Small food and chemical plants keep telling us the same thing: people carry 25 kg sacks from pallets to hoppers all day, and their backs are going. I want us to sell an air-powered lift assist: a post on the floor, a jib arm that folds, and a vacuum gripper that one person steers by hand. Say 80 a year. The plants run it two shifts and mend it themselves, so whatever wears has to come off with hand tools and be easy to buy.

It must lift 40 kg on 6 bar, and hold leaky woven sacks as well as paper. They're about 650 x 450 mm, and 250 thick when they hang. Reach is 2.1 m from the post's centre, but it must also work as close as 0.7 m, over 300° of swing. The lowest sack has its top 250 mm off the floor; the highest must get its top to 1.45 m to clear a hopper. A 25 kg sack should rise at 0.5 m/s. The arm stays where it's left, and survives a 100 N shove at the handle into its end stops. If the air fails or a hose bursts, the load mustn't fall, and the operator gets 5 seconds to set it down. Nobody should be able to let go of a hanging sack.

Ducts hang at 2.65 m, there's a wall 0.8 m from the post's centre, and we get 600 x 600 mm of concrete floor. Keep the whole machine under 350 kg. There is plant air at 6 to 7 bar on quick couplers, and no electricity. Build cost should stay near $6,500. We're a small welding and machining shop with no money for dies, and our press brake can't fold a U that is deeper than it is wide.

---

**Holding 40 kg at arm's length**

1. **Load case.** I allow 15 kg for hook and tool, so the rope carries 55 kg, or 540 N. With the arms' own weight, the post sees about 1.7 kN m (an estimate).

2. **Bolted down, not ballasted.** On a 600 mm base, 540 N at 2.1 m needs 540 x (2.1 - 0.3) / 0.3 = 3.2 kN of weight, or 330 kg. The arms hang out too, which takes it over the limit. So a 500 mm plate takes eight M20 anchors; the outer ones pull up to about 1.7 kN each.

3. **Post.** A tilting post lets the jib roll away, so stiffness decides. A 150 x 6 square tube bends enough to drop the hook 3 mm; a 100 x 5 tube would give 12 mm. Both are S235, which costs less than aluminium sections.

**Reaching far and near at one height**

4. **Three links.** Two equal links of 1,050 would have to fold 141° to work at 0.7 m. A fork round a 100 mm wide link meets metal at about 109°. Stacking the arms would fold further, but the rope would change height at the elbow. I use 800, 350 and 1,000 mm on one level; an inner arm of 1,000 mm would leave only about 275° of swing beside the wall. Each elbow bends 82.5° to its buffers. Folded, the hook stands 1,800 x cos 82.5° + 350 = 585 mm along the middle link and 200 x sin 82.5° = 198 mm beside it, so it works from 2,150 down to 620 mm.

5. **Elbows with an open middle.** A through pin would stand in the rope's way. Each elbow has two fork plates with a 42CrMo4 stub pin each, in 32006 taper bearings about 125 mm apart. The inner elbow's 1 kN m makes 8 kN per bearing. Two 74 mm sheaves enclose the rope beside each axis.

6. **Staying put.** The rope passes up to 10.8 mm from an elbow's axis, which folds it with 540 x 0.0108 = 5.8 N m. Two spring-loaded phenolic pads per elbow press with 325 N at 43 mm; at a friction of 0.3 they hold 8.4 N m. Two more at 66 mm hold the swing with 13 N m.

7. **Arm section.** The inner arm is weakest where a 50 mm tube hole opens its top, 65 mm from the post's axis. There, 1.8 kN m gives about 50 MPa, or 150 at the hole's edge with a notch factor of 3; S235 yields at 235.

**A long lift from a short tail**

8. **Hoist.** An upright cylinder over the hook needs 1.45 m, the tool and 1.2 m of stroke, which passes the ducts. A cylinder lying behind the post with doubled rope is over a metre long with its rod out, and hits the wall. A hoist at the tip adds 0.5 kN m and must be pushed around. So a piston drives a drum along a fixed ball screw behind the post. With a 128 mm pitch diameter and 25 mm lead, rope moves 16.1 times as far as the piston: 90 mm gives 1,448 mm. The groove has the screw's lead, so the rope always leaves at one place.

9. **Force.** Between a 156 bore and a 48 sleeve there are 17,300 mm². Six bar gives 10.4 kN, or 645 N at the rope against 540.

10. **When something fails.** A check valve holds the pressure if the supply fails, and an air fuse on the hoist shuts if its tube bursts. A second fuse, in the valve box's wall, keeps the tube's open end from draining the ejector's air. If a sack drops off, the light tool would shoot up; a centrifugal pawl then catches in the drum's slotted liner, whose slots are 67 mm of rope apart. A 12 l receiver inside the post keeps ejector and buttons alive.

**Gripping leaky sacks**

11. **Pad.** The seal encloses 0.056 m². Even 0.2 bar of vacuum on a woven sack holds 1.1 kN, against 392 N for 40 kg. A multistage ejector suits the leakage. Foam follows the sack, and felt behind a steel grid keeps powder out.

12. **Pad shell.** Milled from solid it starts as 19 kg of aluminium. A sand casting in A356 needs only a pattern. Its roof is 18 mm thick, and its rim thins from 19 mm to 17 at the lip.

13. **No release in the air.** The tool alone takes about 1.37 bar in the hoist, friction aside. Above 1.6 bar a valve cuts the air to the grip switch, so about 2.5 kg of hanging load blocks release.

14. **Handle frame.** It stands to one side of the rope. Aluminium keeps the empty tool nearly level.

**Swing, stops and tubes**

15. **Swing.** Two 30212 taper bearings sit about 140 mm apart and carry 12 kN each. A 20 mm pin meets a polyurethane buffer and leaves 332°. I size the stop for 300 N m: 3.5 kN on the pin, 62 mm below its flange, makes 280 MPa in hardened and tempered 42CrMo4, which yields at about 750.

16. **Tubes.** Supply air passes up the post through a rotary fitting and the hollow spindle to valves on one deck. One 10 mm and four 4 mm tubes run in a conduit on the arms' floor; cross bars keep it below the rope. A spring reel carries the bundle to the tool.

**Making 80 a year without dies**

- Frame: laser-cut plate and sawn tube, welded, with bearing seats finished afterwards.
- Repeats: all four fork plates are alike, and so are the stub pins; the lower link plate is the upper one turned over.
- Pins, sheaves, hoist caps, piston and acetal drum: turned from bar or rod.
- Barrel: seamless pipe, ground in its bore for the seals.
- Valve box: DC01 on the brake. The tip cover is deeper than wide, so it is strip on a bar bender.
- Bought: bearings, ball screw, seals, rope set, valves, ejector, reel, receiver and filter.

**Assembly**

1. Weld and paint the frames. Shim, anchor and grout the post; lower the receiver in.
2. Join spindle, bearings and housing to the inner arm, and bolt the housing to the post.
3. Fit the middle link's sheaves, and the outer arm's tip sheave, axles and cover.
4. Close the forks over the middle link, set the bearings with shims and clamp them with locknuts.
5. Build drum, nut and pawl on the screw, slide them into the barrel, add piston and cap, and hang the hoist.
6. Fit valves, rope and tubes, then the tool.

**Service**

- A new rope is reeved with its bare end and closed by a bolted clamp; a plugged hatch shows its anchor.
- Holes in the fork plates reach the sheave screws when an elbow is folded.
- Four screws free the box lid, four the felt filter, and a union nut the ejector.

**Check against the brief**

- Reach 2.1 m, near 0.7 m: met, 2,150 and 620 mm.
- Swing 300°: met, 332° in the open. The guide sheaves stand out 75 mm beside the link, so 800 x cos 30° + 75 = 768 mm clears the wall at both ends of 300°, with the link turned along the wall or away from it. The post is anchored so that the 28° which the stop blocks face the wall. That alone doesn't keep a shoved arm off it: the pin meets its buffer 14° from square to the wall, where the elbow's end would stand at 800 x cos 14° + 50 = 826 mm. Beside a wall the housing needs a second buffer, 32° round from the first, which blocks 60° and leaves 300°.
- Sack top from 250 to 1,450 mm: met, 167 to 1,615 mm.
- Ducts 2.65 m, floor 600 mm: met; 2,378 high, base 500.
- Wall 0.8 m: met by the tail, radius 712; missed by the elbow until the second buffer is on.
- 350 kg: about 296 kg estimated; to be weighed.
- 40 kg on 6 bar: to be tested. With friction I expect 5.6 bar, so little is left and 40 kg rises slowly.
- 25 kg at 0.5 m/s: to be tested; the needle valve should allow 0.9.
- Leaky sacks: to be tested on the customers' own.
- Staying put: to be tested. Below a friction of 0.21 the elbows creep, and the brakes need adjusting.
- 100 N shove: to be tested. A steady push makes 215 N m at full reach, against the 300 used for the swing's stop, but a moving arm adds its impact. The inner elbow's buffers take 100 x 1.35 = 135 N m. The impact has to be worked out for all stops.
- Air loss: to be tested. The hoist holds, but the grip lasts only as long as the receiver, about 7 s by estimate. After that the sack can fall. Whether 5 seconds of grip is enough stays open until you say so.
- Burst hose: missed. If the hoist's hose bursts, the hoist holds and the box's fuse saves the ejector's air, but only the bleed valve on the hoist can lower it. The lowering valve must move onto the hoist's manifold; a larger manifold and the way of the pilot tubes have to be worked out. If the ejector's feed bursts, or the supply tube between receiver and deck, a leaky sack can drop at once. The ejector needs two feeds, each with a fuse at the deck and a non-return valve at the tool, and metal pipe before and after them; fuse size and conduit room have to be worked out, and one feed must be cut in a test with a leaky sack, which may drop before the fuse shuts. Smaller leaks are missed too: below 600 l/min the hoist's fuse stays open, and 40 kg can sink at about 1.5 m/s. A small tube off in the valve box, or the booster's pilot lost, can do it. The fuse must shut at a lower flow, still to be set.
- No release in the air: to be tested in normal use, where it depends on the 1.6 bar setting. Missed after the hoist's hose bursts: the valve then feels only the pressure left at the deck, which a press on the down button vents, and can allow release. It must sit on the manifold too, where it always feels the load.
- Hand tools and common parts: met, except for the hoist's seals and screw. All bearings are common types. The sheaves' are driven out from their open side, and the swing's cups too: a 98 mm bore behind 92 mm rings leaves a drift 3 mm of edge. The elbows' cups would show only 1 mm, so two notches behind each bare 4 mm for a drift, once the sheaves are out. The thrust bearing's rings lie flat on piston and drum: notches let a lever 3 mm behind the piston's ring, and a drift behind the drum's once the ball nut is out. The ball screw's ends are machined to order, so we stock spare screws. The seals' 156 and 48 mm aren't standard cylinder sizes: find a source, or change the diameters.
- $6,500: not costed; the parts list must be priced before release. Steel tube, repeated plates and the single casting serve it.
- Casting: the roof feeds the grid bosses with little margin, so the first shells should be sawn open. The rim freezes as late as the roof, so the foundry must place feeders for it.
- Plant air, no electricity: met; a coupler plug at the inlet, and valves worked only by air or by hand.
- Two shifts: not shown. Lives of rope, ball screw, bearings and welds have to be worked out.
- Food and chemical plants: not shown. We must ask them about washing, food contact and explosive dust.

**Open points**

The model that follows doesn't yet have the lowering valve and the valve that blocks release on the manifold, nor the ejector's two feeds, nor the second swing buffer, nor a hoist fuse that shuts at a lower flow. All of these must be made before release.

design.py (build123d, millimetres) builds the pieces and their assembly, and ends with product, the parts list, where each made piece names the folder of its shop programs. Its other words: bodies: what moves as one, the first standing still; joins: how the copies of a body hold; joints: a tree, each at 0 in the pose drawn; holds_by: the pair that keeps a setting, or hand, or load; stops: copies that meet at the end of a range; couples: gears, screws, belts and cables; springs: their two ends; cables: drawn only; order: each copy with the way it comes from, and how far; show: about six seconds of the product at work; stands: false if it is held, hung or bolted down; mounted: what a wall, door or bench holds; carries: the load of its use; yearly: how many are made in a year; spec: the ratings, loads, sizes and flows of such a product; drives: what moves each axis; tools: tool points with their payload; unit: two parts of one bought reducer or screw; tolerances: datums, sizes and fits that matter, by piece. Part 1 of 5:

FILE: design.py
"""Floor-column air lift assist: three-link folding jib, ball-screw air balancer and vacuum sack pad."""

import math

from build123d import *


# ---------------------------------------------------------------- links and pose
ARM_Z = 2160  # floor to the arms' centre line
INNER, MIDDLE, OUTER = 800, 350, 1000  # axis to axis; the inner elbow clears a wall at 800 over 300 degrees of swing
SWING, INNER_BEND, OUTER_BEND = -30, -43, -44
PAD_Z, TOOL_TURN, HOOK_TURN = 650, 32, -48
ROPE_D, PAYLOAD_KG = 4, 40  # a 60 kg hoist, less the tool and a reserve
PILOT_PLAY = 0.05  # comes off the spigot
CUP_PRESS, RING_PRESS, PIN_PRESS = 0.03, 0.012, 0.02  # how tight taper cups, ball bearing rings and dowels sit
RUBBER_PRESS = 0.4  # a rubber cap or ball on its pin
CLEAR = {3: 3.4, 4: 4.5, 5: 5.5, 6: 6.6, 8: 9, 10: 11, 12: 13.5, 16: 17.5}  # screw: its clearance hole
PITCH = {3: 0.5, 4: 0.7, 5: 0.8, 6: 1, 8: 1.25, 10: 1.5, 12: 1.75, 16: 2, 20: 2.5}
G18, G14, G38, G34 = (9.73, 0.907), (13.16, 1.337), (16.66, 1.337), (26.44, 1.814)  # ISO 228 pipe threads: diameter, pitch
PIPE_DRILL = {G18: (8.8, "G1/8"), G38: (15.25, "G3/8"), G34: (24.5, "G3/4")}

# ---------------------------------------------------------------- column
BASE_W, BASE_T, BASE_R, BASE_VENT = 500, 25, 25, 60  # the column is set plumb on shims and grouted
ANCHOR_HOLE, ANCHOR_OUT = 25, 54  # for M20 floor anchors
ANCHORS = [(s * a, t * b) for a, b in ((210, 120), (120, 210)) for s in (1, -1) for t in (1, -1)]
COLUMN_W, COLUMN_WALL, COLUMN_R = 150, 6, 12
FLANGE_Z, FLANGE_W, FLANGE_T, FLANGE_R, FLANGE_HOLE = 1890, 240, 20, 6, 134.4  # FLANGE_Z: where the two flanges meet
COLUMN_L = FLANGE_Z - FLANGE_T - BASE_T
FLANGE_BOLTS = [(s * a, t * b) for a, b in ((97, 55), (55, 97)) for s in (1, -1) for t in (1, -1)]
GUSSET_H, GUSSET_FOOT, GUSSET_TOP, GUSSET_T = 345, 115, 22, 10
GUSSET_FROM = (COLUMN_W / 2 - COLUMN_R) * math.sqrt(2) + COLUMN_R  # they stand on the tube's corners
INLET_Y, INLET_Z, INLET_OUT, INLET_HOLE_Z = 40, 395, 24, 250
BRACKET_T, BRACKET_R, BRACKET_W, BRACKET_OUT, BRACKET_DOWN, BRACKET_HOLE = 3, 3, 44, 42, 48, 17
BRACKET_SCREWS = [(y, -36) for y in (-12, 12)]
GROMMET_HOLE, LEVER_OUT, LEVER_Z = 18, 19, 42
SUPPLY_D, LINE_D, CONTROL_D, PILOT_D = 12, 10, 6, 4  # air tubes
FILTER_Z, FILTER_W, FILTER_PORT_X, FILTER_FOOT_T = 420, 50, 42, 3  # the water separator hangs on the column's back
FILTER_SCREWS = [(x, 40) for x in (-14, 14)]
RECEIVER_D, RECEIVER_FROM, RECEIVER_L, RECEIVER_BOSS, RECEIVER_TAP = 120, 580, 1200, 20, 14  # the air reserve stands inside the column
RECEIVER_SCREW_ZS, RECEIVER_PORT_ZS, RECEIVER_PORT_HOLE = (800, 1600), (620, 700), 16  # ports: drain and safety valve
NON_RETURN_L, ROTARY_L, FUSE_L = 50, 40, 50

# ---------------------------------------------------------------- swing joint
SWING_BEARING = (60, 110, 23.75, 22, 19)  # 30212: bore, outside, width, cone, cup
HOUSING_D, HOUSING_H, HOUSING_SPIGOT, HOUSING_DOWN, HOUSING_BORE = 152, 176, 134, 8, 98
LOWER_CUP, UPPER_CUP = 24, 140  # the shoulders, above FLANGE_Z
LIP_SEAL = (70, 110, 10)
SWING_SEAT = SWING_BEARING[1] - CUP_PRESS
HOUSING = [(SWING_SEAT / 2, -HOUSING_DOWN, 1), (HOUSING_SPIGOT / 2, -HOUSING_DOWN, 1), (HOUSING_SPIGOT / 2, FLANGE_T), (HOUSING_D / 2, FLANGE_T),
           (HOUSING_D / 2, HOUSING_H, 1), (SWING_SEAT / 2, HOUSING_H, 1), (SWING_SEAT / 2, UPPER_CUP), (HOUSING_BORE / 2, UPPER_CUP),
           (HOUSING_BORE / 2, LOWER_CUP), (SWING_SEAT / 2, LOWER_CUP)]
BUFFER_ANGLE, BUFFER_Z, BUFFER_D, BUFFER_L, BUFFER_FLAT, BUFFER_SEAT = -73, 118, 22, 25, 24, 75
PEG_D, PEG_L, PEG_IN = 16, 40, 18  # the steel core of the swing's buffer
TUBE_W, TUBE_WALL, TUBE_R = 100, 5, 10  # all three links
HALF = TUBE_W / 2
DISC_D, DISC_T, DISC_CIRCLE, DISC_SCREWS, DISC_PILOT = 196, 20, 87, 8, 64  # the spindle's flange and the pad under the arm
DISC_LEAD_IN, DISC_BEVEL = 1, 10  # the bevel takes the spindle's one weld, which is dressed below the face before that is ground
SWING_BRAKES = [(0, y) for y in (-66, 66)]  # two drag brakes on the housing's rim hold 13 N m
SPINDLE_Z = ARM_Z - HALF - DISC_T  # top of the spindle's flange
SPINDLE_SHOULDER = FLANGE_Z + UPPER_CUP + SWING_BEARING[2] - SPINDLE_Z
SPINDLE_NUT = FLANGE_Z + LOWER_CUP - SWING_BEARING[2] - SPINDLE_Z
SPINDLE_END, SPINDLE_BORE, SPINDLE_PITCH = -216, 25, 2
SPINDLE = [(SPINDLE_BORE / 2, SPINDLE_END, 1), (SWING_BEARING[0] / 2, SPINDLE_END, 1.5), (SWING_BEARING[0] / 2, SPINDLE_SHOULDER), (LIP_SEAL[0] / 2, SPINDLE_SHOULDER, 1),
           (LIP_SEAL[0] / 2, -DISC_T), ((DISC_PILOT - PILOT_PLAY) / 2, -DISC_T), ((DISC_PILOT - PILOT_PLAY) / 2, DISC_T / 2, 1), (SPINDLE_BORE / 2, DISC_T / 2, 1)]
SPINDLE_RELIEF = (28.5, SPINDLE_NUT - 1, SPINDLE_NUT + 3)  # grooves are: radius of the floor, from, to
STOP_ANGLE, STOP_CIRCLE, STOP_D, STOP_L = -61, 88, 20, 90  # 140 N at the tool is 3.5 kN here, and 280 MPa in the pin
STOP_EAR, STOP_PLAY, STOP_TAP, STOP_HOLE, STOP_HOLE_Z = 16, 0.03, 12, 6, 10 - STOP_L
STOP_AT = (STOP_CIRCLE * math.cos(math.radians(STOP_ANGLE)), STOP_CIRCLE * math.sin(math.radians(STOP_ANGLE)))
STOP_PIN = [(0, -STOP_L), ((STOP_D - STOP_PLAY) / 2, -STOP_L, 1), ((STOP_D - STOP_PLAY) / 2, DISC_T, 1), (0, DISC_T)]
STOP_GAP = math.degrees(math.asin((STOP_D + BUFFER_D) / 2 / STOP_CIRCLE))
SWING_RANGE = [BUFFER_ANGLE - SWING - STOP_ANGLE + STOP_GAP - 360, BUFFER_ANGLE - SWING - STOP_ANGLE - STOP_GAP]

# ---------------------------------------------------------------- inner arm, hoist bracket and valve box
FORK_FROM, FORK_TO = 70, 185  # from an elbow's axis to the fork's pads and to their far end
TUBE_FROM = 75  # the arms' tubes end clear of the sheaves
INNER_REAR = -160
SPINDLE_WAY, BOX_WAY, BOX_WAY_X, BOX_WAY_Y = 50, 50, 65, -12  # holes for the air tubes
PLATE_T, BRACKET_TOP = 10, 157
PIPE_D, PIPE_WALL, PIPE_AT, PIPE_TO = 30, 2, (12, 10), 150  # the rope enters the arm in a pipe, which takes it past the air tubes
CONDUIT_D, CONDUIT_FROM, CONDUIT_Z = 23, 170, -26  # beyond it the tubes lie in a conduit; its height at the elbows
CROSS_BAR_D, CROSS_BAR_IN, CROSS_BAR_Z = 8, 20, -10  # bars across the tubes' ends keep the conduit down, away from the rope
WELD_GAP = 0.4
HOIST_X, DRUM_PITCH_D = -545, 128
HOIST_Z = -DRUM_PITCH_D / 2  # the rope leaves the drum's top at the height of the arms' centre line
HOOK_REAR, HOOK_INNER, HOOK_FOOT, HOOK_R, ARCH_R, ARCH_TOP = -710, -650, -218, 180, 115, 70
ARCH_PEAK, ARCH_FOOT = (-367, 54), -257
HANGER_BOLTS = [(-135, y) for y in (-95, 95)]  # from the hoist's axis
HANGER_T, HANGER_REAR, HANGER_HALF, HANGER_SADDLE, HANGER_R = 6, -157, 115, 62, 12
BAR_L, BAR_W, BAR_XS, BAR_SCREW_Y = 80, 40, (-90, 225), 24  # the valve box stands on two bars
BOX_FROM, BOX_TO, BOX_W, BOX_H, BOX_T, BOX_R, BOX_GAP = -150, 285, 300, 153, 2, 2, 0.4
BOX_X, BOX_L, BOX_Z = (BOX_FROM + BOX_TO) / 2, BOX_TO - BOX_FROM, HALF + PLATE_T
BOX_SCREWS = [(x, y) for x in BAR_XS for y in (-BAR_SCREW_Y, BAR_SCREW_Y)]
DECK_T, DECK_IN = 10, 8  # the valves' plate
DECK_Z = BOX_Z + BOX_T + DECK_T
PILLAR_D, PILLAR_L, PILLAR_STUD, PILLAR_TAP = 12, BOX_H - BOX_T - DECK_T, 9, 12
PILLARS = [(x, y) for x in (BOX_FROM + 20, BOX_TO - 20) for y in (20 - BOX_W / 2, BOX_W / 2 - 20)]
PILLAR = [(0, -PILLAR_STUD), (3, -PILLAR_STUD, 0.6), (3, 0), (PILLAR_D / 2, 0), (PILLAR_D / 2, PILLAR_L, 0.5), (0, PILLAR_L)]
PILLAR_RELIEF, PILLAR_HOLE = (2.3, -2, 0), 4
VALVE_ROW, PORT_H, PORT_L, FOOT_T = 85, 24, 10, 5
DISTRIBUTOR, BOOSTER, CHECK, REGULATOR, SELECTOR, MEMORY, SLIM = (46, 34), (56, 56), (40, 34), (50, 50), (44, 44), (44, 30), (36, 20)  # length, width of each valve's body
VALVE_H, TALL_VALVE_H, BONNET_H = 36, 44, 16
OUTLETS, TWIN_PORTS, UP_ROW, DOWN_ROW = (-18, -6, 6, 18), (-12, 12), -66, -116  # ports on top of the distributors and of the piloted valves
VALVES = {"Distributor": [(DISTRIBUTOR, 178, 0), (DISTRIBUTOR, -75, VALVE_ROW)], "Selector valve": [(SELECTOR, 178, VALVE_ROW)], "Check valve": [(CHECK, 100, VALVE_ROW)],
          "Booster": [(BOOSTER, 14, VALVE_ROW)], "Memory valve": [(MEMORY, -25, 0)], "Precision regulator": [(REGULATOR, 190, -90)],
          "Lift valve": [(SLIM, 60, UP_ROW), (SLIM, -20, DOWN_ROW)], "Speed valve": [(SLIM, -10, UP_ROW), (SLIM, 50, DOWN_ROW)],
          "Set-down valve": [(SLIM, -90, UP_ROW)], "Whistle": [(SLIM, 115, DOWN_ROW)]}
VALVE_SCREWS = [(x, y + s * (w / 2 + 6)) for places in VALVES.values() for (_, w), x, y in places for s in (1, -1)]

# ---------------------------------------------------------------- elbows
ELBOW_BEARING = (30, 55, 17, 17, 13)  # 32006
FORK_PAD_T, FORK_T, LINK_T = 22, 20, 20
FORK_Z = HALF + FORK_PAD_T  # the fork plates' inner faces
FORK_SCREWS = [(x, y) for x in (92, 128, 164) for y in (-27, 27)]
FORK_DOWELS, DOWEL_D, DOWEL_IN = [(100, 0), (164, 0)], 8, 18
DOWEL_SLIP = DOWEL_D + 0.06  # the plate lifts off its dowels
SHIM_T = 1  # picked in steps of 0.1 to preload the bearings
FELT_D, FELT_BORE, FELT_T, FELT_SEAT = 68, 57, 5, 1.5  # the felt is squeezed by 30%
BRAKE_X, BRAKE_TAP, BRAKE_PAD_D, BRAKE_PAD_L, BRAKE_SCREW_L = 43, 14, 10.1, 10, 10  # the rope's pull folds an elbow with up to 6 N m; its two brakes hold 8
TRACK_D, TRACK_DEPTH = 104, 0.5  # the pads run on a milled, unpainted face
DISC_SPRING, DISC_SPRINGS, BRAKE_SPRING_L, BRAKE_PRESS = (5.2, 10, 0.5), 8, 4.5, 0.3  # DIN 2093 A10 in series: 6 long when free, 325 N as fitted; drawn a little into the pad
BRAKE_PAD = [(0, 0), (BRAKE_PAD_D / 2, 0, 0.3), (BRAKE_PAD_D / 2, BRAKE_PAD_L, 0.3), (0, BRAKE_PAD_L)]
LINK_FACE = HALF + LINK_T
TRACK_Z = LINK_FACE - TRACK_DEPTH
CUP_Z = FORK_Z - SHIM_T - ELBOW_BEARING[2]
LINK_HOLE, ELBOW_SEAT = 48, ELBOW_BEARING[1] - CUP_PRESS
CUP_NOTCH_L, NOTCH_W = 54, 10  # a slot across the hole lets a drift behind the cup
CONE_SPACER_D, CONE_SPACER_L, ELBOW_NUT_D, ELBOW_NUT_H = 36, 5, 45, 7  # the spacer keeps the nut off the bearing's cage, and brings it out to a hook spanner
ELBOW_NUT_Z = CUP_Z - CONE_SPACER_L
STUB_HEAD, STUB_HEAD_H, STUB_SEAT, STUB_PRESS, STUB_END, STUB_PITCH, STUB_LEAD_IN = 46, 11, 32, 0.04, 41, 1.5, 0.8
STUB_PIN = [(0, STUB_END), (ELBOW_BEARING[0] / 2, STUB_END, 1.2), (ELBOW_BEARING[0] / 2, FORK_Z + 1), ((STUB_SEAT + STUB_PRESS) / 2, FORK_Z + 1, 0.5),
            ((STUB_SEAT + STUB_PRESS) / 2, FORK_Z + FORK_T), (STUB_HEAD / 2, FORK_Z + FORK_T), (STUB_HEAD / 2, FORK_Z + FORK_T + STUB_HEAD_H, 1.5), (0, FORK_Z + FORK_T + STUB_HEAD_H)]
STUB_RELIEF = (13.8, ELBOW_NUT_Z - 1, ELBOW_NUT_Z + 2)
BUMPER_D, BUMPER_L, BUMPER_Y, BUMPER_STUD, BUMPER_TAP, BUMPER_POST = 20, 8, 39, 8, 10, 18  # on their posts they stop the folded arm clear of the column
BUMPER_EDGE = (FORK_FROM - BUMPER_POST - BUMPER_L, BUMPER_Y + BUMPER_D / 2)
ELBOW_LIMIT = 90 + math.degrees(math.acos(HALF / math.hypot(*BUMPER_EDGE)) - math.atan2(BUMPER_EDGE[1], BUMPER_EDGE[0]))
SHEAVE_BEARING = (10, 30, 9, 16.4)  # 6200: bore, outside, width, inner ring
SHEAVE_W, SHEAVE_SHOULDER, SHEAVE_GROOVE, SHEAVE_DEPTH = 16, 26, 2.25, 3  # the groove's radius and depth
CIRCLIP_D, CIRCLIP_BORE, CIRCLIP_T = 31.4, 25.4, 1.2  # DIN 472 for a bore of 30
CIRCLIP_GROOVE = (CIRCLIP_D / 2, SHEAVE_BEARING[2] / 2, SHEAVE_BEARING[2] / 2 + CIRCLIP_T + 0.1)
GUIDE_D, GUIDE_X, GUIDE_Y, GUIDE_Z = 74, 28, 37.5, 24  # two sheaves of 18 rope diameters close round the rope, and keep its line near the elbow's axis
GUIDE_AXLES = [(x, GUIDE_Y) for x in (GUIDE_X, MIDDLE - GUIDE_X)]
AXLE_SINK, AXLE_SINK_D = 11, 17.5
AXLE_REACH, AXLE_ANGLE = math.hypot(GUIDE_X, GUIDE_Y), 180 - ELBOW_LIMIT - math.degrees(math.atan2(GUIDE_Y, GUIDE_X))  # where a sheave's screw stands in the fork of a folded elbow
SPACER_D, SPACER_BORE = 16, 10.2
GUIDE_SPACER_L, TOP_SPACER_L = (HALF + s * GUIDE_Z - SHEAVE_BEARING[2] / 2 for s in (1, -1))  # faced to suit the welded link

# ---------------------------------------------------------------- outer arm
TIP_PITCH_R, TIP_Z = 40, -22
TIP_X, TIP_D = OUTER - TIP_PITCH_R, 2 * (TIP_PITCH_R - ROPE_D / 2 + SHEAVE_DEPTH + 2)
AXLE_D, AXLE_L = SHEAVE_BEARING[0] - 0.01, TUBE_W - 1.5
KEEPER_R, KEEPER_ANGLE = TIP_D / 2 + 1.5 + SHEAVE_BEARING[0] / 2, 50  # a second axle keeps the rope on the sheave
AXLE = [(0, -AXLE_L / 2), (AXLE_D / 2, -AXLE_L / 2, 0.6), (AXLE_D / 2, AXLE_L / 2, 0.6), (0, AXLE_L / 2)]
TIP_SPACER_L = HALF - TUBE_WALL - SHEAVE_BEARING[2] / 2 - 0.8  # room for the tube's tolerance
OUTER_END, TIP_SLOT_X, TIP_SLOT_L, TIP_SLOT_W = 1021, 962, 100, 24
COVER_FROM, COVER_FRONT, COVER_T, COVER_R = 885, 1027, 2, 4
COVER_SCREWS = [(x, z) for x in (897, 1008) for z in (-30, 30)]
STRAP_X, STRAP_W, STRAP_L, STRAP_H, STRAP_T, STRAP_R, STRAP_SCREW_Y = 956, 18, 76, 19, 2, 2, 29  # a strap under the tip sheave
STRAP_OUT = TIP_SLOT_W / 2 + STRAP_T
BUNDLE_D, BUNDLE_X, BUNDLE_HOLE = 28, 770, 40
REEL_X, REEL_Z, REEL_R, REEL_BACK, REEL_FACE, REEL_LINE_X = 886, -111, 60, 30, 72, 841
REEL_EYE = (845, -34)
LINE_Y, LINE_STOP_Z, CLIP_Z, CLIP_TURN, REEL_OUT = 53, -174, -271, -25, 400
REEL_MOUTH = (REEL_LINE_X, LINE_Y, REEL_Z - REEL_R + 3)
BUNDLE_LOOP = [(BUNDLE_X, 0, TUBE_WALL - HALF), (830, -72, -118), (872, -118, -215), (886, -134, -330), (876, -126, -432), (846, -90, -488), (806, -34, -498), (768, 34, -468),
               (748, 84, -404), (748, 98, -334), (782, 80, -276), (REEL_LINE_X, LINE_Y, CLIP_Z)]
BUNDLE_FALL = [BUNDLE_LOOP[-1], (890, 34, -340), (922, 26, -445), (979, 45, -640), (1045, 12, -836)]
WRAP_PITCH, WRAP_R, WRAP_RIB = 30, 13, 4

# ---------------------------------------------------------------- hoist: z runs from the air cap to the end cover
ROPE_Z = -22  # where the rope leaves; 2.1 turns stay on the drum at the lowest hook
BARREL_D, BARREL_TUBE, BORE = 168, 154, 156
BARREL_FROM, BARREL_TO, CAP_D, CAP_T = -183, 190, 169, 20
LEAD, STROKE_DOWN, STROKE_UP = 25, 30, 60
ROPE_RATIO = math.pi * DRUM_PITCH_D / LEAD
PISTON_Z, PISTON_T, PISTON_D, PISTON_HUB = -125, 26, 155.2, 48
CAP_FACE, COVER_FACE, COVER_PILOT = PISTON_Z - STROKE_DOWN, 163, 174
BORE_END = -30  # the bore is finished this far
MOUTH_D, MOUTH_END, MOUTH_TAPER = 159, -170.5, 5.5  # the seals pass the screw holes in a wider mouth, and go in over a 15 degree taper
BARREL = [(MOUTH_D / 2, BARREL_FROM, 0.5), (BARREL_D / 2, BARREL_FROM), (BARREL_D / 2, BARREL_TO), (BORE / 2, BARREL_TO, 1), (BORE / 2, COVER_PILOT - 2),
          (BARREL_TUBE / 2, COVER_PILOT - 2), (BARREL_TUBE / 2, BORE_END), (BORE / 2, BORE_END), (BORE / 2, MOUTH_END + MOUTH_TAPER), (MOUTH_D / 2, MOUTH_END)]
CAP_SCREW_ZS, CAP_SCREW_ANGLES, CAP_TAP = (BARREL_FROM + 7, BARREL_TO - 9), (90, 270), 13
ROPE_SLOT_ANGLE, ROPE_SLOT_L, ROPE_SLOT_W = 52, 48, 14
HATCH_Z, HATCH_D = 55, 20  # a plugged hole through which the rope's anchor is seen and changed
HATCH_ANGLE = (90 + 360 * (HATCH_Z - ROPE_Z) / LEAD) % 360
GUARD_T, GUARD_W, GUARD_ANGLES, GUARD_SLOT_ANGLES, GUARD_SLOT_W = 8, 84, (-5, 111), (38, 58), 8
STRIP_T, STRIP_ARC = 2, 22  # a strip and a screw clamp each end of the guide
STRIP_ANGLES = (GUARD_ANGLES[0] + STRIP_ARC / 2, GUARD_ANGLES[1] - STRIP_ARC / 2)
SCREW_D, SLEEVE_D, SLEEVE_FLOOR, SLEEVE_L, SLEEVE_SINK, SCREW_SINK = 40, 48, 16, 123, 12, 4
SLEEVE_Z = CAP_FACE - SLEEVE_SINK
SCREW_FROM, SCREW_TO, SCREW_TAP = SLEEVE_Z + SLEEVE_FLOOR, COVER_FACE + SCREW_SINK, 40
KEY_PINS, KEY_PIN_D, KEY_PIN_IN = [(-14.5, 0), (14.5, 0)], 5, 11
LINER_BORE, LINER_T, LINER_TURN, LINER_GAP = 136, 4, 270, 0.2  # its seam is welded
LINER_FROM = PISTON_Z + PISTON_T + STROKE_UP  # the piston stops on its end
LINER_SCREW_ANGLES, LINER_SCREW_Z, LINER_TAP = (60, 120, 180, 240, 300), 168, 11
CATCH_ANGLES, CATCH_W, CATCH_FROM, CATCH_TO = range(30, 360, 60), 34, 42, 158  # slots for the pawl; width in degrees
WINDOW_ANGLE, WINDOW_W, WINDOW_L = 159, 38, 14  # the rope's way out
AIR_CAP = [(CLEAR[16] / 2, BARREL_FROM - CAP_T), (CAP_D / 2, BARREL_FROM - CAP_T, 1.5), (CAP_D / 2, BARREL_FROM), (MOUTH_D / 2 - 0.1, BARREL_FROM), (MOUTH_D / 2 - 0.1, MOUTH_END - 0.5, 0.5),
           ((BORE - 2 * PILOT_PLAY) / 2, MOUTH_END - 0.5), ((BORE - 2 * PILOT_PLAY) / 2, CAP_FACE, 1), (SLEEVE_D / 2, CAP_FACE, 1), (SLEEVE_D / 2, SLEEVE_Z), (CLEAR[16] / 2, SLEEVE_Z)]
CAP_GROOVE = (BORE / 2 - 2.8, CAP_FACE - 8.8, CAP_FACE - 4)  # O-ring 150 x 3.5
END_COVER = [(CLEAR[16] / 2, SCREW_TO), ((SCREW_D + PILOT_PLAY) / 2, SCREW_TO), ((SCREW_D + PILOT_PLAY) / 2, COVER_FACE, 0.5), (LINER_BORE / 2 - 0.1, COVER_FACE, 1), (LINER_BORE / 2 - 0.1, COVER_PILOT),
             ((BORE - 2 * PILOT_PLAY) / 2, COVER_PILOT, 1), ((BORE - 2 * PILOT_PLAY) / 2, BARREL_TO), (CAP_D / 2, BARREL_TO), (CAP_D / 2, BARREL_TO + CAP_T, 1.5), (CLEAR[16] / 2, BARREL_TO + CAP_T)]
RIBS, RIB_W, RIB_H, RIB_FROM, RIB_TO, RIB_R = 12, 5, 6, 25, 78, 3.5
POCKET_ANGLES = [(k + 0.5) * 360 / RIBS for k in range(RIBS)]
CAP_POCKET_ANGLES = [a for a in POCKET_ANGLES if abs(a - 270) > 50]  # the rest is the manifold's seat
PORT_Y, PORT_D = -52, 10
MANIFOLD_L, MANIFOLD_W, MANIFOLD_T, MANIFOLD_TAP, MANIFOLD_SEAL = 56, 42, 26, 14, (17, 1.5)
MANIFOLD_SCREWS = [(x, y) for x in (-20, 20) for y in (-14.5, 14.5)]
BLEED_TAP = 10
SLEEVE = [(CLEAR[16] / 2, 0), ((SLEEVE_D - PILOT_PLAY) / 2, 0, 0.5), ((SLEEVE_D - PILOT_PLAY) / 2, SLEEVE_L, 1), (SCREW_D / 2 + 0.05, SLEEVE_L, 0.5), (SCREW_D / 2 + 0.05, SLEEVE_FLOOR), (CLEAR[16] / 2, SLEEVE_FLOOR)]
SLEEVE_GROOVE = (SLEEVE_D / 2 - 2.4, 3.5, 7.6)  # O-ring 43 x 3
THRUST = (60, 85, 17, 5)  # 51112: bore, outside, height, washer
THRUST_PRESS = 0.016  # of the washer on the piston's hub
PISTON_NOTCHES, PISTON_NOTCH_L, PISTON_NOTCH_H = [(-50, 0), (50, 0)], 22, 4  # for a lever behind the washer, clear of the balls' track
DRUM_NOTCH_L, DRUM_NOTCH_H = 69, 15  # for a drift behind the race, from the ball nut's end
PISTON = [(SLEEVE_D / 2 + 0.1, 0, 1), (PISTON_D / 2, 0, 0.5), (PISTON_D / 2, PISTON_T, 0.5), ((THRUST[0] + THRUST_PRESS) / 2, PISTON_T), ((THRUST[0] + THRUST_PRESS) / 2, PISTON_HUB, 1), (SLEEVE_D / 2 + 0.1, PISTON_HUB, 1)]
PISTON_CUP, ROD_CUP = (144, BORE, 8), (SLEEVE_D, 56, 6)  # low-friction lip seals: inside, outside, height; the bore is greased
PISTON_GROOVE, BAND_GROOVE, ROD_GROOVE = (PISTON_CUP[0] / 2, 4, 12.5), (BORE / 2 - 1.55, 15, 23.2), (ROD_CUP[1] / 2, 5, 11.5)
DRUM_D, DRUM_L, DRUM_SINK, DRUM_BORE, DRUM_SEAT = 133, 165, 11, 63, THRUST[1] - 0.08
DRUM_Z = PISTON_Z + PISTON_T + THRUST[2] - DRUM_SINK
DRUM_TURN = (90 + 360 * (DRUM_Z - ROPE_Z) / LEAD) % 360  # the groove is on top where the rope leaves
NUT_D, NUT_L, NUT_FLANGE, NUT_FLANGE_T, NUT_CIRCLE, NUT_SCREWS, NUT_TAP = 70, 72, 100, 12, 43, 6, 18
NUT_Z = DRUM_L - 11.5  # the nut's flange is sunk, which leaves the drum 8 to coast on at the top, or 130 at the hook
DRUM = [(DRUM_SEAT / 2, 0, 0.5), (DRUM_D / 2, 0), (DRUM_D / 2, DRUM_L), (NUT_FLANGE / 2 + 0.25, DRUM_L, 0.5), (NUT_FLANGE / 2 + 0.25, NUT_Z), ((NUT_D + PILOT_PLAY) / 2, NUT_Z, 1),
        ((NUT_D + PILOT_PLAY) / 2, NUT_Z - NUT_L - 2), (DRUM_BORE / 2, NUT_Z - NUT_L - 2), (DRUM_BORE / 2, DRUM_SINK), (DRUM_SEAT / 2, DRUM_SINK)]
GROOVE_ROOT, GROOVE_TIP, GROOVE_ANGLE = (DRUM_PITCH_D - ROPE_D) / 2, 2.5, 60
ANCHOR_Z, ANCHOR_D, ANCHOR_DEPTH, ROPE_BALL_D = 154, 9, 12, 8  # seat of the ball that is swaged on the rope's end
KEYWAY_W, KEYWAY_L = 5, 38  # the ball can't pass the slot that leads the rope to its groove
KEYWAY_DEPTH, HELIX_ANGLE = ANCHOR_DEPTH - (ROPE_BALL_D - ROPE_D) / 2, math.degrees(math.atan(1 / ROPE_RATIO))
CARRIER_D, CARRIER_BORE, CARRIER_T, CARRIER_SINK = 128, 44, 8, 13.6
CARRIER_Z = NUT_Z + NUT_FLANGE_T
PAWL_T, PAWL_LIFT, PAWL_SWING, PAWL_PIVOT, PIVOT_HEAD_D, PIVOT_HEAD_H = 7.8, 0.1, 9, 16, 22, 4
PAWL_BORE, PIVOT_THREAD = PAWL_PIVOT + 0.03, CARRIER_T - 0.5
PIVOT_R, PIVOT_ANGLE, PAWL_STOP_R, PAWL_STOP_ANGLE = 50, 60, 53, 120  # pivot and stop are two shoulder screws alike
NOSE_ANGLE, NOSE_BACK, NOSE_ROOT = 100, 96, 58  # the nose takes the liner's whole thickness, on a radial face
PAWL_BACK = [(-13, 42), (-17, 39), (-38, 39), (-40, 24), (-12, 28), (4, 30), (22, 28), (34, 31), (40, 41), (36, 53), (24, 59), (6, 65)]  # swung out, from the drum's axis
PAWL_PIN_D, REST_PIN, REST_PIN_L, PAWL_EYE, PAWL_POST_L, SPRING_POST, SPRING_POST_L = 4, (-26, 16), 16, (-2, 45), 14, (-52, 0), 22
SPRING_Z, SPRING_D, SPRING_WIRE, SPRING_COILS, SPRING_FREE = 11, 5, 0.5, 40, 34  # 4 N on a lever of 15

# ---------------------------------------------------------------- tool: z from the pad's lip
PAD_L, PAD_W, SEAL_H, PAD_TOP = 364, 216, 15, 73
RIM_W, ROOF_T, PAD_DRAFT = 19, 18, 1.5  # the roof feeds the rim and the bosses as the casting freezes
PAD_PARTING = PAD_TOP - ROOF_T
FOAM_T = 15  # the vacuum draws the sack into it
PLINTH_L, PLINTH_W, PLINTH_Z, PAD_TAP = 184, 136, 83, 14
PAD_PORT_X, PAD_PORT_D, PAD_PORT_Z, PAD_PORT_TAP = 104, 44, 104, 20
GRID_T, FLEECE_T, GRID_Z, GRID_IN, GRID_BOSS, GRID_TAP = 2, 3, 23, 15, 18, 12
REBATE_IN, LEDGE_Z = 14, GRID_Z + FLEECE_T - 0.5  # the felt fills a rebate, and the grid presses its edge on the ledge
GRID_RIB_W, GRID_RIBS = 6, [(-80, 80, -52), (-80, 80, 0), (-80, 80, 52), (-146, -124, 0), (124, 146, 0)]  # from, to, y: they back the grid against the sack
GRID_SCREWS = [(x, y) for x in (-110, 110) for y in (-52, 52)]
GRID_SLOTS, GRID_SLOT = [(x, y) for x in range(-80, 81, 16) for y in (-42, 42)] + [(x, 0) for x in (-144, -128, -112, -96, 96, 112, 128, 144)], (68, 7)
TOOL_PLATE_L, TOOL_PLATE_T = 160, 12
POST_W, POST_WALL, POST_R, POST_TOP, POST_CAP_T = 75, 4, 6, 238, 3  # the handle frame is aluminium, so that the empty tool hangs level
RAIL_W, RAIL_H, RAIL_SCREW_XS, RAIL_SINK, RAIL_SINK_D = 20, 35, (-40, 12, 64), 4, 11
RAIL_Z, RAIL_Y = PLINTH_Z + TOOL_PLATE_T, (POST_W + RAIL_W) / 2
RAIL_SCREWS = [(x, y) for x in RAIL_SCREW_XS for y in (-RAIL_Y, RAIL_Y)]
HANDLE_X, HANDLE_D, HANDLE_WALL, HANDLE_W, HANDLE_H, HANDLE_R = -162, 32, 3, 300, 240, 70  # sizes on the centre line
HANDLE_Z, RAIL_FROM = RAIL_Z + RAIL_H / 2, HANDLE_X + HANDLE_D / 2
POST_X = RAIL_FROM + POST_W / 2
PANEL_W, PANEL_T, PANEL_R, BUTTON_HOLE, BUTTON_KEY = 140, 3, 8, 22.3, (3.2, 12.95)  # IEC 60947-5-1 mounting of 22 mm push buttons
BUTTONS = [(-36, 198), (-36, 156), (30, 198)]  # up, down, grip: from the handle's lower bar
LUG_Y, LUG_T, LUG_D, LUG_HOLE = 10, 5, 44, 30
SHIELD_X, SHIELD_W, SHIELD_OUT, SHIELD_FROM, SHIELD_TO, SHIELD_T = -100, 42, 42, 150, 312, 2
GRIP_VALVE, GRIP_SCREW_ZS = (26, 30, 80), (196, 228)
GRIP_PORT_ZS, NIPPLE_D, NIPPLE_L = (247, 237, 212, 187, 177), 8, 6  # push-in ports for 4 mm tubes: two take-offs of the supply, two pilots, and the release outlet
LIFT_PORTS, SWITCH_PORTS, BUTTON_DEPTH = (-7, 7), (-10, 0, 10), 34
SWIVEL_BEARING = (20, 47, 14, 28.6)  # 6204
SWIVEL_D, SWIVEL_H, SWIVEL_CAP_T, SWIVEL_CIRCLE, SWIVEL_SPIGOT, SWIVEL_CLEAR = 70, 55, 10, 29, 2, 40
SWIVEL_TOP = RAIL_Z + SWIVEL_H
SWIVEL_SEAT = SWIVEL_H - SWIVEL_SPIGOT - 2 * SWIVEL_BEARING[2]
SWIVEL_HOUSING = [(SWIVEL_CLEAR / 2, 0), (SWIVEL_D / 2, 0, 0.5), (SWIVEL_D / 2, SWIVEL_H, 0.5), (SWIVEL_BEARING[1] / 2, SWIVEL_H, 0.5), (SWIVEL_BEARING[1] / 2, SWIVEL_SEAT - 0.3), (SWIVEL_CLEAR / 2, SWIVEL_SEAT - 0.3)]
COLLAR_D, COLLAR_L = 26, 16
SWIVEL_CAP = [(SWIVEL_CLEAR / 2, -SWIVEL_SPIGOT), ((SWIVEL_BEARING[1] - PILOT_PLAY) / 2, -SWIVEL_SPIGOT, 0.4), ((SWIVEL_BEARING[1] - PILOT_PLAY) / 2, 0), (SWIVEL_D / 2, 0), (SWIVEL_D / 2, SWIVEL_CAP_T, 0.5),
              (COLLAR_D / 2 + 0.5, SWIVEL_CAP_T, 0.5), (COLLAR_D / 2 + 0.5, 0), (SWIVEL_CLEAR / 2, 0)]
EYE_BASE = 2 * SWIVEL_BEARING[2] + COLLAR_L  # from the stem's head
STEM = [(0, -8), (COLLAR_D / 2, -8, 0.5), (COLLAR_D / 2, 0), (SWIVEL_BEARING[0] / 2, 0), (SWIVEL_BEARING[0] / 2, EYE_BASE - 4, 0.8), (5, EYE_BASE - 4), (5, EYE_BASE + 10, 1), (0, EYE_BASE + 10)]
STEM_RELIEF = (3.9, EYE_BASE - 4, EYE_BASE - 1)
STEM_Z = RAIL_Z + SWIVEL_SEAT
EYE_R, EYE_BAR, EYE_UP = 17.5, 5, 22.5  # DIN 582 M10
BOWL_R, HOOK_BAR, HOOK_EYE_Z, HOOK_EYE_R, HOOK_EYE_BAR = 19, 6, 62, 11, 4
BOWL_Z = STEM_Z + EYE_BASE + EYE_UP + EYE_R - EYE_BAR - HOOK_BAR + BOWL_R
BALL_Z, BALL_D, BALL_SEAT = 360, 48, 340
CLAMP_W, CLAMP_T, CLAMP_H = 26, 14, 27  # a bolted clamp closes the rope's eye, so a new rope is reeved with a bare end
UNION_NECK, UNION_Z = 22, 26  # the ejector comes off at a union nut
EJECTOR_Z, EJECTOR_TURN, EJECTOR_XS, EJECTOR_YS, EJECTOR_H = 179, -7, (26, 50, 100), (-100, 138), 56
EJECTOR_SCREWS, EJECTOR_SINK = [(y, z) for y in (-92, 130) for z in (-19, 19)], 6
SILENCER_Y, SILENCER_D, SILENCER_L, FEED_Y, GAUGE_Y = 70, 60, 106, -46, -80
SACK = [(4, 384, 236, 112), (-45, 470, 330, 130), (-125, 620, 450, 70), (-175, 660, 470, 45), (-225, 610, 430, 70), (-245, 500, 330, 90)]  # height, length, width, corner


# ================================================================ sketches that several pieces share
def polar(radius, angle):
    return radius * math.cos(math.radians(angle)), radius * math.sin(math.radians(angle))


def circle_of(radius, count, start=0):
    return [polar(radius, start + k * 360 / count) for k in range(count)]


def corners(profile):
    """The outline of a turned piece; a third number at a corner is its chamfer."""
    points = []
    for before, here, after in zip(profile[-1:] + profile, profile, profile[1:] + profile):
        if len(here) == 2:
            points.append(here)
        else:
            for other in (before, after):
                share = here[2] / math.dist(here[:2], other[:2])
                points.append((here[0] + (other[0] - here[0]) * share, here[1] + (other[1] - here[1]) * share))
    return points


def half_section(profile):
    with BuildSketch(Plane.XZ) as sketch:
        Polygon(*corners(profile), align=None)
    return sketch.sketch


def ring_section(inner, outer, low, high):
    return half_section([(inner, low), (outer, low), (outer, high), (inner, high)])


def groove_section(groove, mouth):
    floor, low, high = groove
    return ring_section(min(floor, mouth), max(floor, mouth), low, high)


def tube_section(plane, width, wall, radius):
    with BuildSketch(plane) as sketch:
        RectangleRounded(width, width, radius)
        RectangleRounded(width - 2 * wall, width - 2 * wall, radius - wall, mode=Mode.SUBTRACT)
    return sketch.sketch


def channel_section(plane, width, height, thickness, radius):
    """A bent U: its web lies on the plane's x axis, its legs stand up."""
    with BuildSketch(plane) as sketch:
        Rectangle(width, height, align=(Align.CENTER, Align.MIN))
        fillet(sketch.vertices().group_by(Axis.Y)[0], radius + thickness)
        with Locations((0, thickness)):
            RectangleRounded(width - 2 * thickness, 2 * height, radius, align=(Align.CENTER, Align.MIN), mode=Mode.SUBTRACT)
    return sketch.sketch


def sector(plane, inner, outer, start, end):
    with BuildSketch(plane) as sketch:
        with BuildLine():
            CenterArc((0, 0), outer, start, end - start)
            CenterArc((0, 0), inner, start, end - start)
            Line(polar(inner, start), polar(outer, start))
            Line(polar(inner, end), polar(outer, end))
        make_face()
    return sketch.sketch


def radial(radius, angle, z):
    """The plane that touches a cylinder about z, looking outward, with its x round the cylinder."""
    return Plane((*polar(radius, angle), z), x_dir=(*polar(1, angle + 90), 0), z_dir=(*polar(1, angle), 0))


def at_height(points, z):
    return [(x, y, z) for x, y in points]


UP = (Align.CENTER, Align.CENTER, Align.MIN)
DOWN = (Align.CENTER, Align.CENTER, Align.MAX)


def tap_drill(d):
    return round(d - PITCH[d] + 0.04, 1)


def blind_depth(d, thread):
    """A blind hole is drilled three pitches past its thread."""
    return thread + 3 * PITCH[d]


def tapped_hole(d, thread):
    """What a blind tapped hole takes away, from z = 0 down."""
    with BuildPart() as hole:
        Cylinder(d / 2, thread, align=DOWN)
        Cylinder(tap_drill(d) / 2, blind_depth(d, thread), align=DOWN)
    return hole.part


# ================================================================ column
def make_base_plate():
    with BuildPart() as plate:
        with BuildSketch():
            RectangleRounded(BASE_W, BASE_W, BASE_R)
            Circle(BASE_VENT / 2, mode=Mode.SUBTRACT)
            with Locations(*ANCHORS):
                Circle(ANCHOR_HOLE / 2, mode=Mode.SUBTRACT)
        extrude(amount=BASE_T)
    return plate.part


COLUMN_BACK_HOLES = {GROMMET_HOLE: [(x, FILTER_Z) for x in (FILTER_PORT_X, -FILTER_PORT_X)], 6: [(x, FILTER_Z + z) for x, z in FILTER_SCREWS],
                     CLEAR[8]: [(0, z) for z in RECEIVER_SCREW_ZS], RECEIVER_PORT_HOLE: [(0, z) for z in RECEIVER_PORT_ZS]}


def make_column():
    with BuildPart() as column:
        extrude(tube_section(Plane.XY.offset(BASE_T), COLUMN_W, COLUMN_WALL, COLUMN_R), COLUMN_L)
        with BuildSketch(Plane.YZ.offset(COLUMN_W / 2)):
            with Locations((INLET_Y, INLET_HOLE_Z)):
                Circle(GROMMET_HOLE / 2)
            with Locations(*[(INLET_Y + y, INLET_Z + z) for y, z in BRACKET_SCREWS]):
                Circle(6 / 2)
        extrude(amount=-COLUMN_WALL, mode=Mode.SUBTRACT)
        with BuildSketch(Plane.XZ.offset(-COLUMN_W / 2)):
            for d, places in COLUMN_BACK_HOLES.items():
                with Locations(*places):
                    Circle(d / 2)
        extrude(amount=COLUMN_WALL, mode=Mode.SUBTRACT)
    return column.part


def make_gusset():
    with BuildPart() as gusset:
        with BuildSketch() as outline:
            Polygon((0, 0), (GUSSET_FOOT, 0), (GUSSET_FOOT, GUSSET_TOP), (GUSSET_TOP, GUSSET_H), (0, GUSSET_H), align=None)
            fillet(outline.vertices().group_by(Axis.Y)[-1].sort_by(Axis.X)[-1], GUSSET_TOP / 2)
            chamfer(outline.vertices().sort_by_distance((0, 0, 0))[0], GUSSET_T)  # clears the column's weld
        extrude(amount=GUSSET_T)
    return gusset.part


def make_flange():
    with BuildPart() as flange:
        with BuildSketch():
            RectangleRounded(FLANGE_W, FLANGE_W, FLANGE_R)
            Circle(FLANGE_HOLE / 2, mode=Mode.SUBTRACT)
        extrude(amount=FLANGE_T)
        with Locations(*FLANGE_BOLTS):
            Hole(CLEAR[12] / 2)
    return flange.part


def make_inlet_bracket():
    with BuildPart() as bracket:
        with BuildSketch(Plane.XZ) as side:
            Rectangle(BRACKET_OUT, BRACKET_DOWN, align=(Align.MIN, Align.MAX))
            fillet(side.vertices().sort_by_distance((0, 0, 0))[0], BRACKET_R + BRACKET_T)
            with Locations((BRACKET_T, -BRACKET_T)):
                RectangleRounded(2 * BRACKET_OUT, 2 * BRACKET_DOWN, BRACKET_R, align=(Align.MIN, Align.MAX), mode=Mode.SUBTRACT)
        extrude(amount=BRACKET_W / 2, both=True)
        with Locations((INLET_OUT, 0, 0)):
            Hole(BRACKET_HOLE / 2)
        with Locations(Plane.YZ), Locations(*BRACKET_SCREWS):
            Hole(CLEAR[6] / 2)
    return bracket.part


# ================================================================ swing joint
def make_swing_housing():
    with BuildPart() as housing:
        revolve(half_section(HOUSING), Axis.Z)
        with Locations(radial(BUFFER_SEAT, 0, BUFFER_Z)):
            Cylinder(BUFFER_FLAT / 2, BUFFER_L, align=UP, mode=Mode.SUBTRACT)
            Cylinder((PEG_D - PIN_PRESS) / 2, PEG_IN, align=DOWN, mode=Mode.SUBTRACT)
    return housing.part


DISC_HOLES = circle_of(DISC_CIRCLE, DISC_SCREWS)


def disc_outline(bore=DISC_PILOT):
    with BuildSketch() as outline:
        Circle(DISC_D / 2)
        with Locations(STOP_AT):
            Circle(STOP_EAR)
        Circle(bore / 2, mode=Mode.SUBTRACT)
    return outline.sketch


def pilot_edges(disc):
    return disc.edges().filter_by(GeomType.CIRCLE).filter_by(lambda edge: abs(edge.radius - DISC_PILOT / 2) < 0.01).sort_by(Axis.Z)


def make_spindle():
    with BuildPart() as spindle:
        revolve(half_section(SPINDLE), Axis.Z)
        revolve(groove_section(SPINDLE_RELIEF, SWING_BEARING[0] / 2), Axis.Z, mode=Mode.SUBTRACT)
    return spindle.part


def make_spindle_flange():
    with BuildPart() as flange:
        extrude(disc_outline(), DISC_T)
        chamfer(pilot_edges(flange)[-1], DISC_BEVEL)
        chamfer(pilot_edges(flange)[0], DISC_LEAD_IN)
        with Locations(*DISC_HOLES):
            Hole(CLEAR[10] / 2)
        with Locations(STOP_AT):
            Hole(STOP_D / 2)
        with Locations(*at_height(SWING_BRAKES, DISC_T)):
            Hole(tap_drill(12) / 2)
            Hole(12 / 2, BRAKE_TAP)
    return flange.part


def make_stop_pin():
    """It stands in the spindle's flange at its full diameter; a screw draws it up to the arm's pad."""
    with BuildPart() as pin:
        revolve(half_section(STOP_PIN), Axis.Z)
        with Locations((0, 0, DISC_T)):
            add(tapped_hole(6, STOP_TAP), mode=Mode.SUBTRACT)
        with Locations(radial(0, 0, STOP_HOLE_Z)):
            Hole(STOP_HOLE / 2)  # for a tommy bar
    return pin.part


def make_arm_pad():
    with BuildPart() as pad:
        extrude(disc_outline(), DISC_T)
        chamfer(pilot_edges(pad)[0], DISC_LEAD_IN)
        with Locations(*DISC_HOLES):
            Hole(10 / 2)
        with Locations(STOP_AT):
            Hole(CLEAR[6] / 2)
        with Locations(*SWING_BRAKES):
            Hole(CLEAR[12] / 2)
    return pad.part


# ================================================================ inner arm
INNER_BARS, LINK_BARS, OUTER_BARS = [INNER - TUBE_FROM - CROSS_BAR_IN], [FORK_FROM + CROSS_BAR_IN, MIDDLE - FORK_FROM - CROSS_BAR_IN], [TUBE_FROM + CROSS_BAR_IN]
CROSS_BAR_HOLE = CROSS_BAR_D + 0.2


def make_inner_tube():
    with BuildPart() as tube:
        extrude(tube_section(Plane.YZ.offset(INNER_REAR), TUBE_W, TUBE_WALL, TUBE_R), INNER - TUBE_FROM - INNER_REAR)
        Cylinder(SPINDLE_WAY / 2, HALF, align=DOWN, mode=Mode.SUBTRACT)
        with Locations((BOX_WAY_X, BOX_WAY_Y, 0)):
            Cylinder(BOX_WAY / 2, HALF, align=UP, mode=Mode.SUBTRACT)
        with Locations(Plane.XZ), Locations(*[(x, CROSS_BAR_Z) for x in INNER_BARS]):
            Hole(CROSS_BAR_HOLE / 2)
    return tube.part


def make_cross_bar():
    """Plug welded at both ends, and dressed flush."""
    with BuildPart() as bar:
        Cylinder(CROSS_BAR_D / 2, TUBE_W)
    return bar.part


def make_rope_pipe():
    with BuildPart() as pipe:
        Cylinder(PIPE_D / 2, PIPE_TO - INNER_REAR + PLATE_T, align=UP)
        Hole(PIPE_D / 2 - PIPE_WALL)
    return pipe.part


def make_rear_plate():
    with BuildPart() as plate:
        with BuildSketch():
            with Locations((0, -HALF)):
                Rectangle(TUBE_W, BRACKET_TOP + HALF, align=(Align.CENTER, Align.MIN))
            with Locations(PIPE_AT):
                Circle((PIPE_D + WELD_GAP) / 2, mode=Mode.SUBTRACT)
        extrude(amount=PLATE_T)
    return plate.part

def make_hoist_bracket():
    front = INNER_REAR - PLATE_T
    with BuildPart() as bracket:
        with BuildSketch() as side:
            Polygon((front, -HALF), (front, BRACKET_TOP), (HOOK_REAR, BRACKET_TOP), (HOOK_REAR, HOOK_FOOT), (HOOK_INNER, HOOK_FOOT), (HOOK_INNER, ARCH_TOP),
                    (HOOK_INNER + 1.5 * ARCH_R, ARCH_TOP), ARCH_PEAK, (ARCH_FOOT, -HALF), align=None)
            for corner, radius in (((HOOK_REAR, BRACKET_TOP), HOOK_R), ((HOOK_INNER, ARCH_TOP), ARCH_R), (ARCH_PEAK, PLATE_T), ((HOOK_REAR, HOOK_FOOT), PLATE_T / 2), ((HOOK_INNER, HOOK_FOOT), PLATE_T / 2)):
                fillet(side.vertices().sort_by_distance(corner)[0], radius)
            with Locations(*[(HOIST_X + x, HOIST_Z + y) for x, y in HANGER_BOLTS]):
                Circle(CLEAR[12] / 2, mode=Mode.SUBTRACT)
        extrude(amount=PLATE_T)
    return bracket.part


def make_box_bar():
    with BuildPart() as bar:
        Box(BAR_W, BAR_L, PLATE_T, align=UP)
        with Locations((0, -BAR_SCREW_Y), (0, BAR_SCREW_Y)):
            Hole(8 / 2)
    return bar.part


def make_valve_box():
    bend = BOX_R + BOX_T
    with BuildPart() as box:
        extrude(channel_section(Plane.YZ.offset(BOX_X), BOX_W, BOX_H, BOX_T, BOX_R), BOX_L / 2 - bend, both=True)
        extrude(channel_section(Plane(origin=(BOX_X, 0, 0), x_dir=(1, 0, 0), z_dir=(0, -1, 0)), BOX_L, BOX_H, BOX_T, BOX_R), BOX_W / 2 - bend, both=True)
        with Locations(*[(BOX_X, s * (BOX_W - BOX_T) / 2, 2 * bend) for s in (1, -1)]):
            Box(BOX_L, BOX_T, BOX_H - 2 * bend, align=UP)  # the long walls close the corners
        with Locations(*[(BOX_X + s * (BOX_L - BOX_T) / 2, 0, 2 * bend) for s in (1, -1)]):
            Box(BOX_T, BOX_W - 2 * BOX_T - 2 * BOX_GAP, BOX_H - 2 * bend, align=UP)
        with Locations(*BOX_SCREWS):
            Hole(CLEAR[8] / 2)
        with Locations((BOX_WAY_X, BOX_WAY_Y)):
            Hole(BOX_WAY / 2)
        with Locations(Plane.YZ.offset(BOX_FROM)), Locations((VALVE_ROW, BOX_T + DECK_T + PORT_H)):
            Hole(BRACKET_HOLE / 2, BOX_T)  # for the air fuse's spigot
    return box.part


def make_box_lid():
    with BuildPart() as lid:
        with BuildSketch():
            with Locations((BOX_X, 0)):
                RectangleRounded(BOX_L, BOX_W, BOX_R)
            with Locations(*PILLARS):
                Circle(CLEAR[6] / 2, mode=Mode.SUBTRACT)
        extrude(amount=BOX_T)
    return lid.part


def make_valve_deck():
    with BuildPart() as deck:
        with BuildSketch():
            with Locations((BOX_X, 0)):
                RectangleRounded(BOX_L - 2 * DECK_IN, BOX_W - 2 * DECK_IN, DECK_IN)
            with Locations((BOX_WAY_X, BOX_WAY_Y)):
                Circle(BOX_WAY / 2, mode=Mode.SUBTRACT)
            with Locations(*BOX_SCREWS):
                Circle(CLEAR[8] / 2, mode=Mode.SUBTRACT)
        extrude(amount=DECK_T)
        with Locations(*PILLARS):
            Hole(6 / 2)
        with Locations(*VALVE_SCREWS):
            Hole(5 / 2)
    return deck.part


def make_lid_pillar():
    with BuildPart() as pillar:
        revolve(half_section(PILLAR), Axis.Z)
        revolve(groove_section(PILLAR_RELIEF, 3), Axis.Z, mode=Mode.SUBTRACT)
        with Locations((0, 0, PILLAR_L)):
            add(tapped_hole(6, PILLAR_TAP), mode=Mode.SUBTRACT)
        with Locations(radial(0, 0, PILLAR_L - 2 * PILLAR_TAP)):
            Hole(PILLAR_HOLE / 2)  # for a tommy bar
    return pillar.part


# ================================================================ elbows and middle link
def make_fork_pad():
    with BuildPart() as pad:
        with Locations(((FORK_FROM + FORK_TO) / 2, 0)):
            Box(FORK_TO - FORK_FROM, TUBE_W, FORK_PAD_T, align=UP)
        with Locations(*FORK_SCREWS):
            Hole(12 / 2)
        with Locations(*at_height(FORK_DOWELS, FORK_PAD_T)):
            Hole((DOWEL_D - PIN_PRESS) / 2, DOWEL_IN)
        with Locations(*[radial(-FORK_FROM, 180, FORK_PAD_T / 2) * Pos(y, 0) for y in (-BUMPER_Y, BUMPER_Y)]):
            add(tapped_hole(6, BUMPER_TAP), mode=Mode.SUBTRACT)
    return pad.part


AXLE_WAYS = [polar(AXLE_REACH, s * AXLE_ANGLE) for s in (1, -1)]  # with the elbow folded, a sheave's screw comes out through one of these


def make_fork_plate():
    with BuildPart() as plate:
        with BuildSketch():
            Rectangle(FORK_TO, TUBE_W, align=(Align.MIN, Align.CENTER))
            Circle(HALF)
        extrude(amount=FORK_T)
        Hole(STUB_SEAT / 2)
        chamfer(plate.edges().filter_by(GeomType.CIRCLE).group_by(SortBy.RADIUS)[0].sort_by(Axis.Z)[-1], STUB_LEAD_IN)
        with Locations(*FORK_SCREWS):
            Hole(CLEAR[12] / 2)
        with Locations(*FORK_DOWELS):
            Hole(DOWEL_SLIP / 2)
        with Locations((BRAKE_X, 0, FORK_T)):
            Hole(tap_drill(12) / 2)
            Hole(12 / 2, BRAKE_TAP)
        with Locations(*AXLE_WAYS):
            Hole(AXLE_SINK_D / 2)
    return plate.part


def make_brake_pad():
    with BuildPart() as pad:
        revolve(half_section(BRAKE_PAD), Axis.Z)
    return pad.part


def make_stub_pin():
    with BuildPart() as pin:
        revolve(half_section(STUB_PIN), Axis.Z)
        revolve(groove_section(STUB_RELIEF, ELBOW_BEARING[0] / 2), Axis.Z, mode=Mode.SUBTRACT)
    return pin.part


def make_link_tube():
    with BuildPart() as tube:
        extrude(tube_section(Plane.YZ.offset(FORK_FROM), TUBE_W, TUBE_WALL, TUBE_R), MIDDLE - 2 * FORK_FROM)
        with Locations(Plane.XZ), Locations(*[(x, CROSS_BAR_Z) for x in LINK_BARS]):
            Hole(CROSS_BAR_HOLE / 2)
    return tube.part


LINK_SEAT = [(0, 0), (LINK_HOLE / 2, 0), (LINK_HOLE / 2, CUP_Z - HALF), (ELBOW_SEAT / 2, CUP_Z - HALF), (ELBOW_SEAT / 2, LINK_T - FELT_SEAT, 0.5),
             (FELT_D / 2, LINK_T - FELT_SEAT), (FELT_D / 2, LINK_T - TRACK_DEPTH), (TRACK_D / 2, LINK_T - TRACK_DEPTH), (TRACK_D / 2, LINK_T), (0, LINK_T)]


def make_link_plate():
    """Each end has one sunk and one tapped hole for the sheaves' axles, so the lower plate is the upper one turned over."""
    with BuildPart() as seat:
        revolve(half_section(LINK_SEAT), Axis.Z)
        with BuildSketch():
            SlotOverall(CUP_NOTCH_L, NOTCH_W)
        extrude(amount=CUP_Z - HALF)
    with BuildPart() as plate:
        with BuildSketch():
            with Locations((MIDDLE / 2, 0)):
                SlotCenterToCenter(MIDDLE, TUBE_W)
        extrude(amount=LINK_T)
        with Locations((0, 0), (MIDDLE, 0)):
            add(seat.part, mode=Mode.SUBTRACT)
        with Locations(*at_height(GUIDE_AXLES, LINK_T)):
            CounterBoreHole(SPACER_BORE / 2, AXLE_SINK_D / 2, AXLE_SINK)
        with Locations(*[(x, -y) for x, y in GUIDE_AXLES]):
            Hole(10 / 2)
    return plate.part


def make_dust_ring():
    with BuildPart() as ring:
        Cylinder(FELT_D / 2 - 0.2, FELT_T, align=UP)
        Hole(FELT_BORE / 2)
    return ring.part


def sheave_profile(diameter):
    seat, shoulder = (SHEAVE_BEARING[1] - RING_PRESS) / 2, -SHEAVE_BEARING[2] / 2
    return [(SHEAVE_SHOULDER / 2, -SHEAVE_W / 2), (diameter / 2, -SHEAVE_W / 2, 1), (diameter / 2, SHEAVE_W / 2, 1), (seat, SHEAVE_W / 2, 0.5), (seat, shoulder), (SHEAVE_SHOULDER / 2, shoulder)]


def sheave(diameter, root):
    with BuildPart() as wheel:
        revolve(half_section(sheave_profile(diameter)), Axis.Z)
        with BuildSketch(Plane.XZ):
            with Locations((root + SHEAVE_W, 0)):
                SlotOverall(2 * SHEAVE_W, 2 * SHEAVE_GROOVE)
        revolve(axis=Axis.Z, mode=Mode.SUBTRACT)
        revolve(groove_section(CIRCLIP_GROOVE, SHEAVE_SHOULDER / 2), Axis.Z, mode=Mode.SUBTRACT)
    return wheel.part


def make_guide_sheave():
    return sheave(GUIDE_D, GUIDE_D / 2 - SHEAVE_DEPTH)


def make_tip_sheave():
    return sheave(TIP_D, TIP_PITCH_R - ROPE_D / 2)


def spacer_profile(length, outside=SPACER_D, bore=SPACER_BORE):
    return [(bore / 2, 0), (outside / 2, 0, 0.3), (outside / 2, length, 0.3), (bore / 2, length)]


CONE_SPACER = spacer_profile(CONE_SPACER_L, CONE_SPACER_D, ELBOW_BEARING[0] + 0.1)


def make_cone_spacer():
    with BuildPart() as spacer:
        revolve(half_section(CONE_SPACER), Axis.Z)
    return spacer.part


def make_guide_spacer():
    with BuildPart() as spacer:
        revolve(half_section(spacer_profile(GUIDE_SPACER_L)), Axis.Z)
    return spacer.part
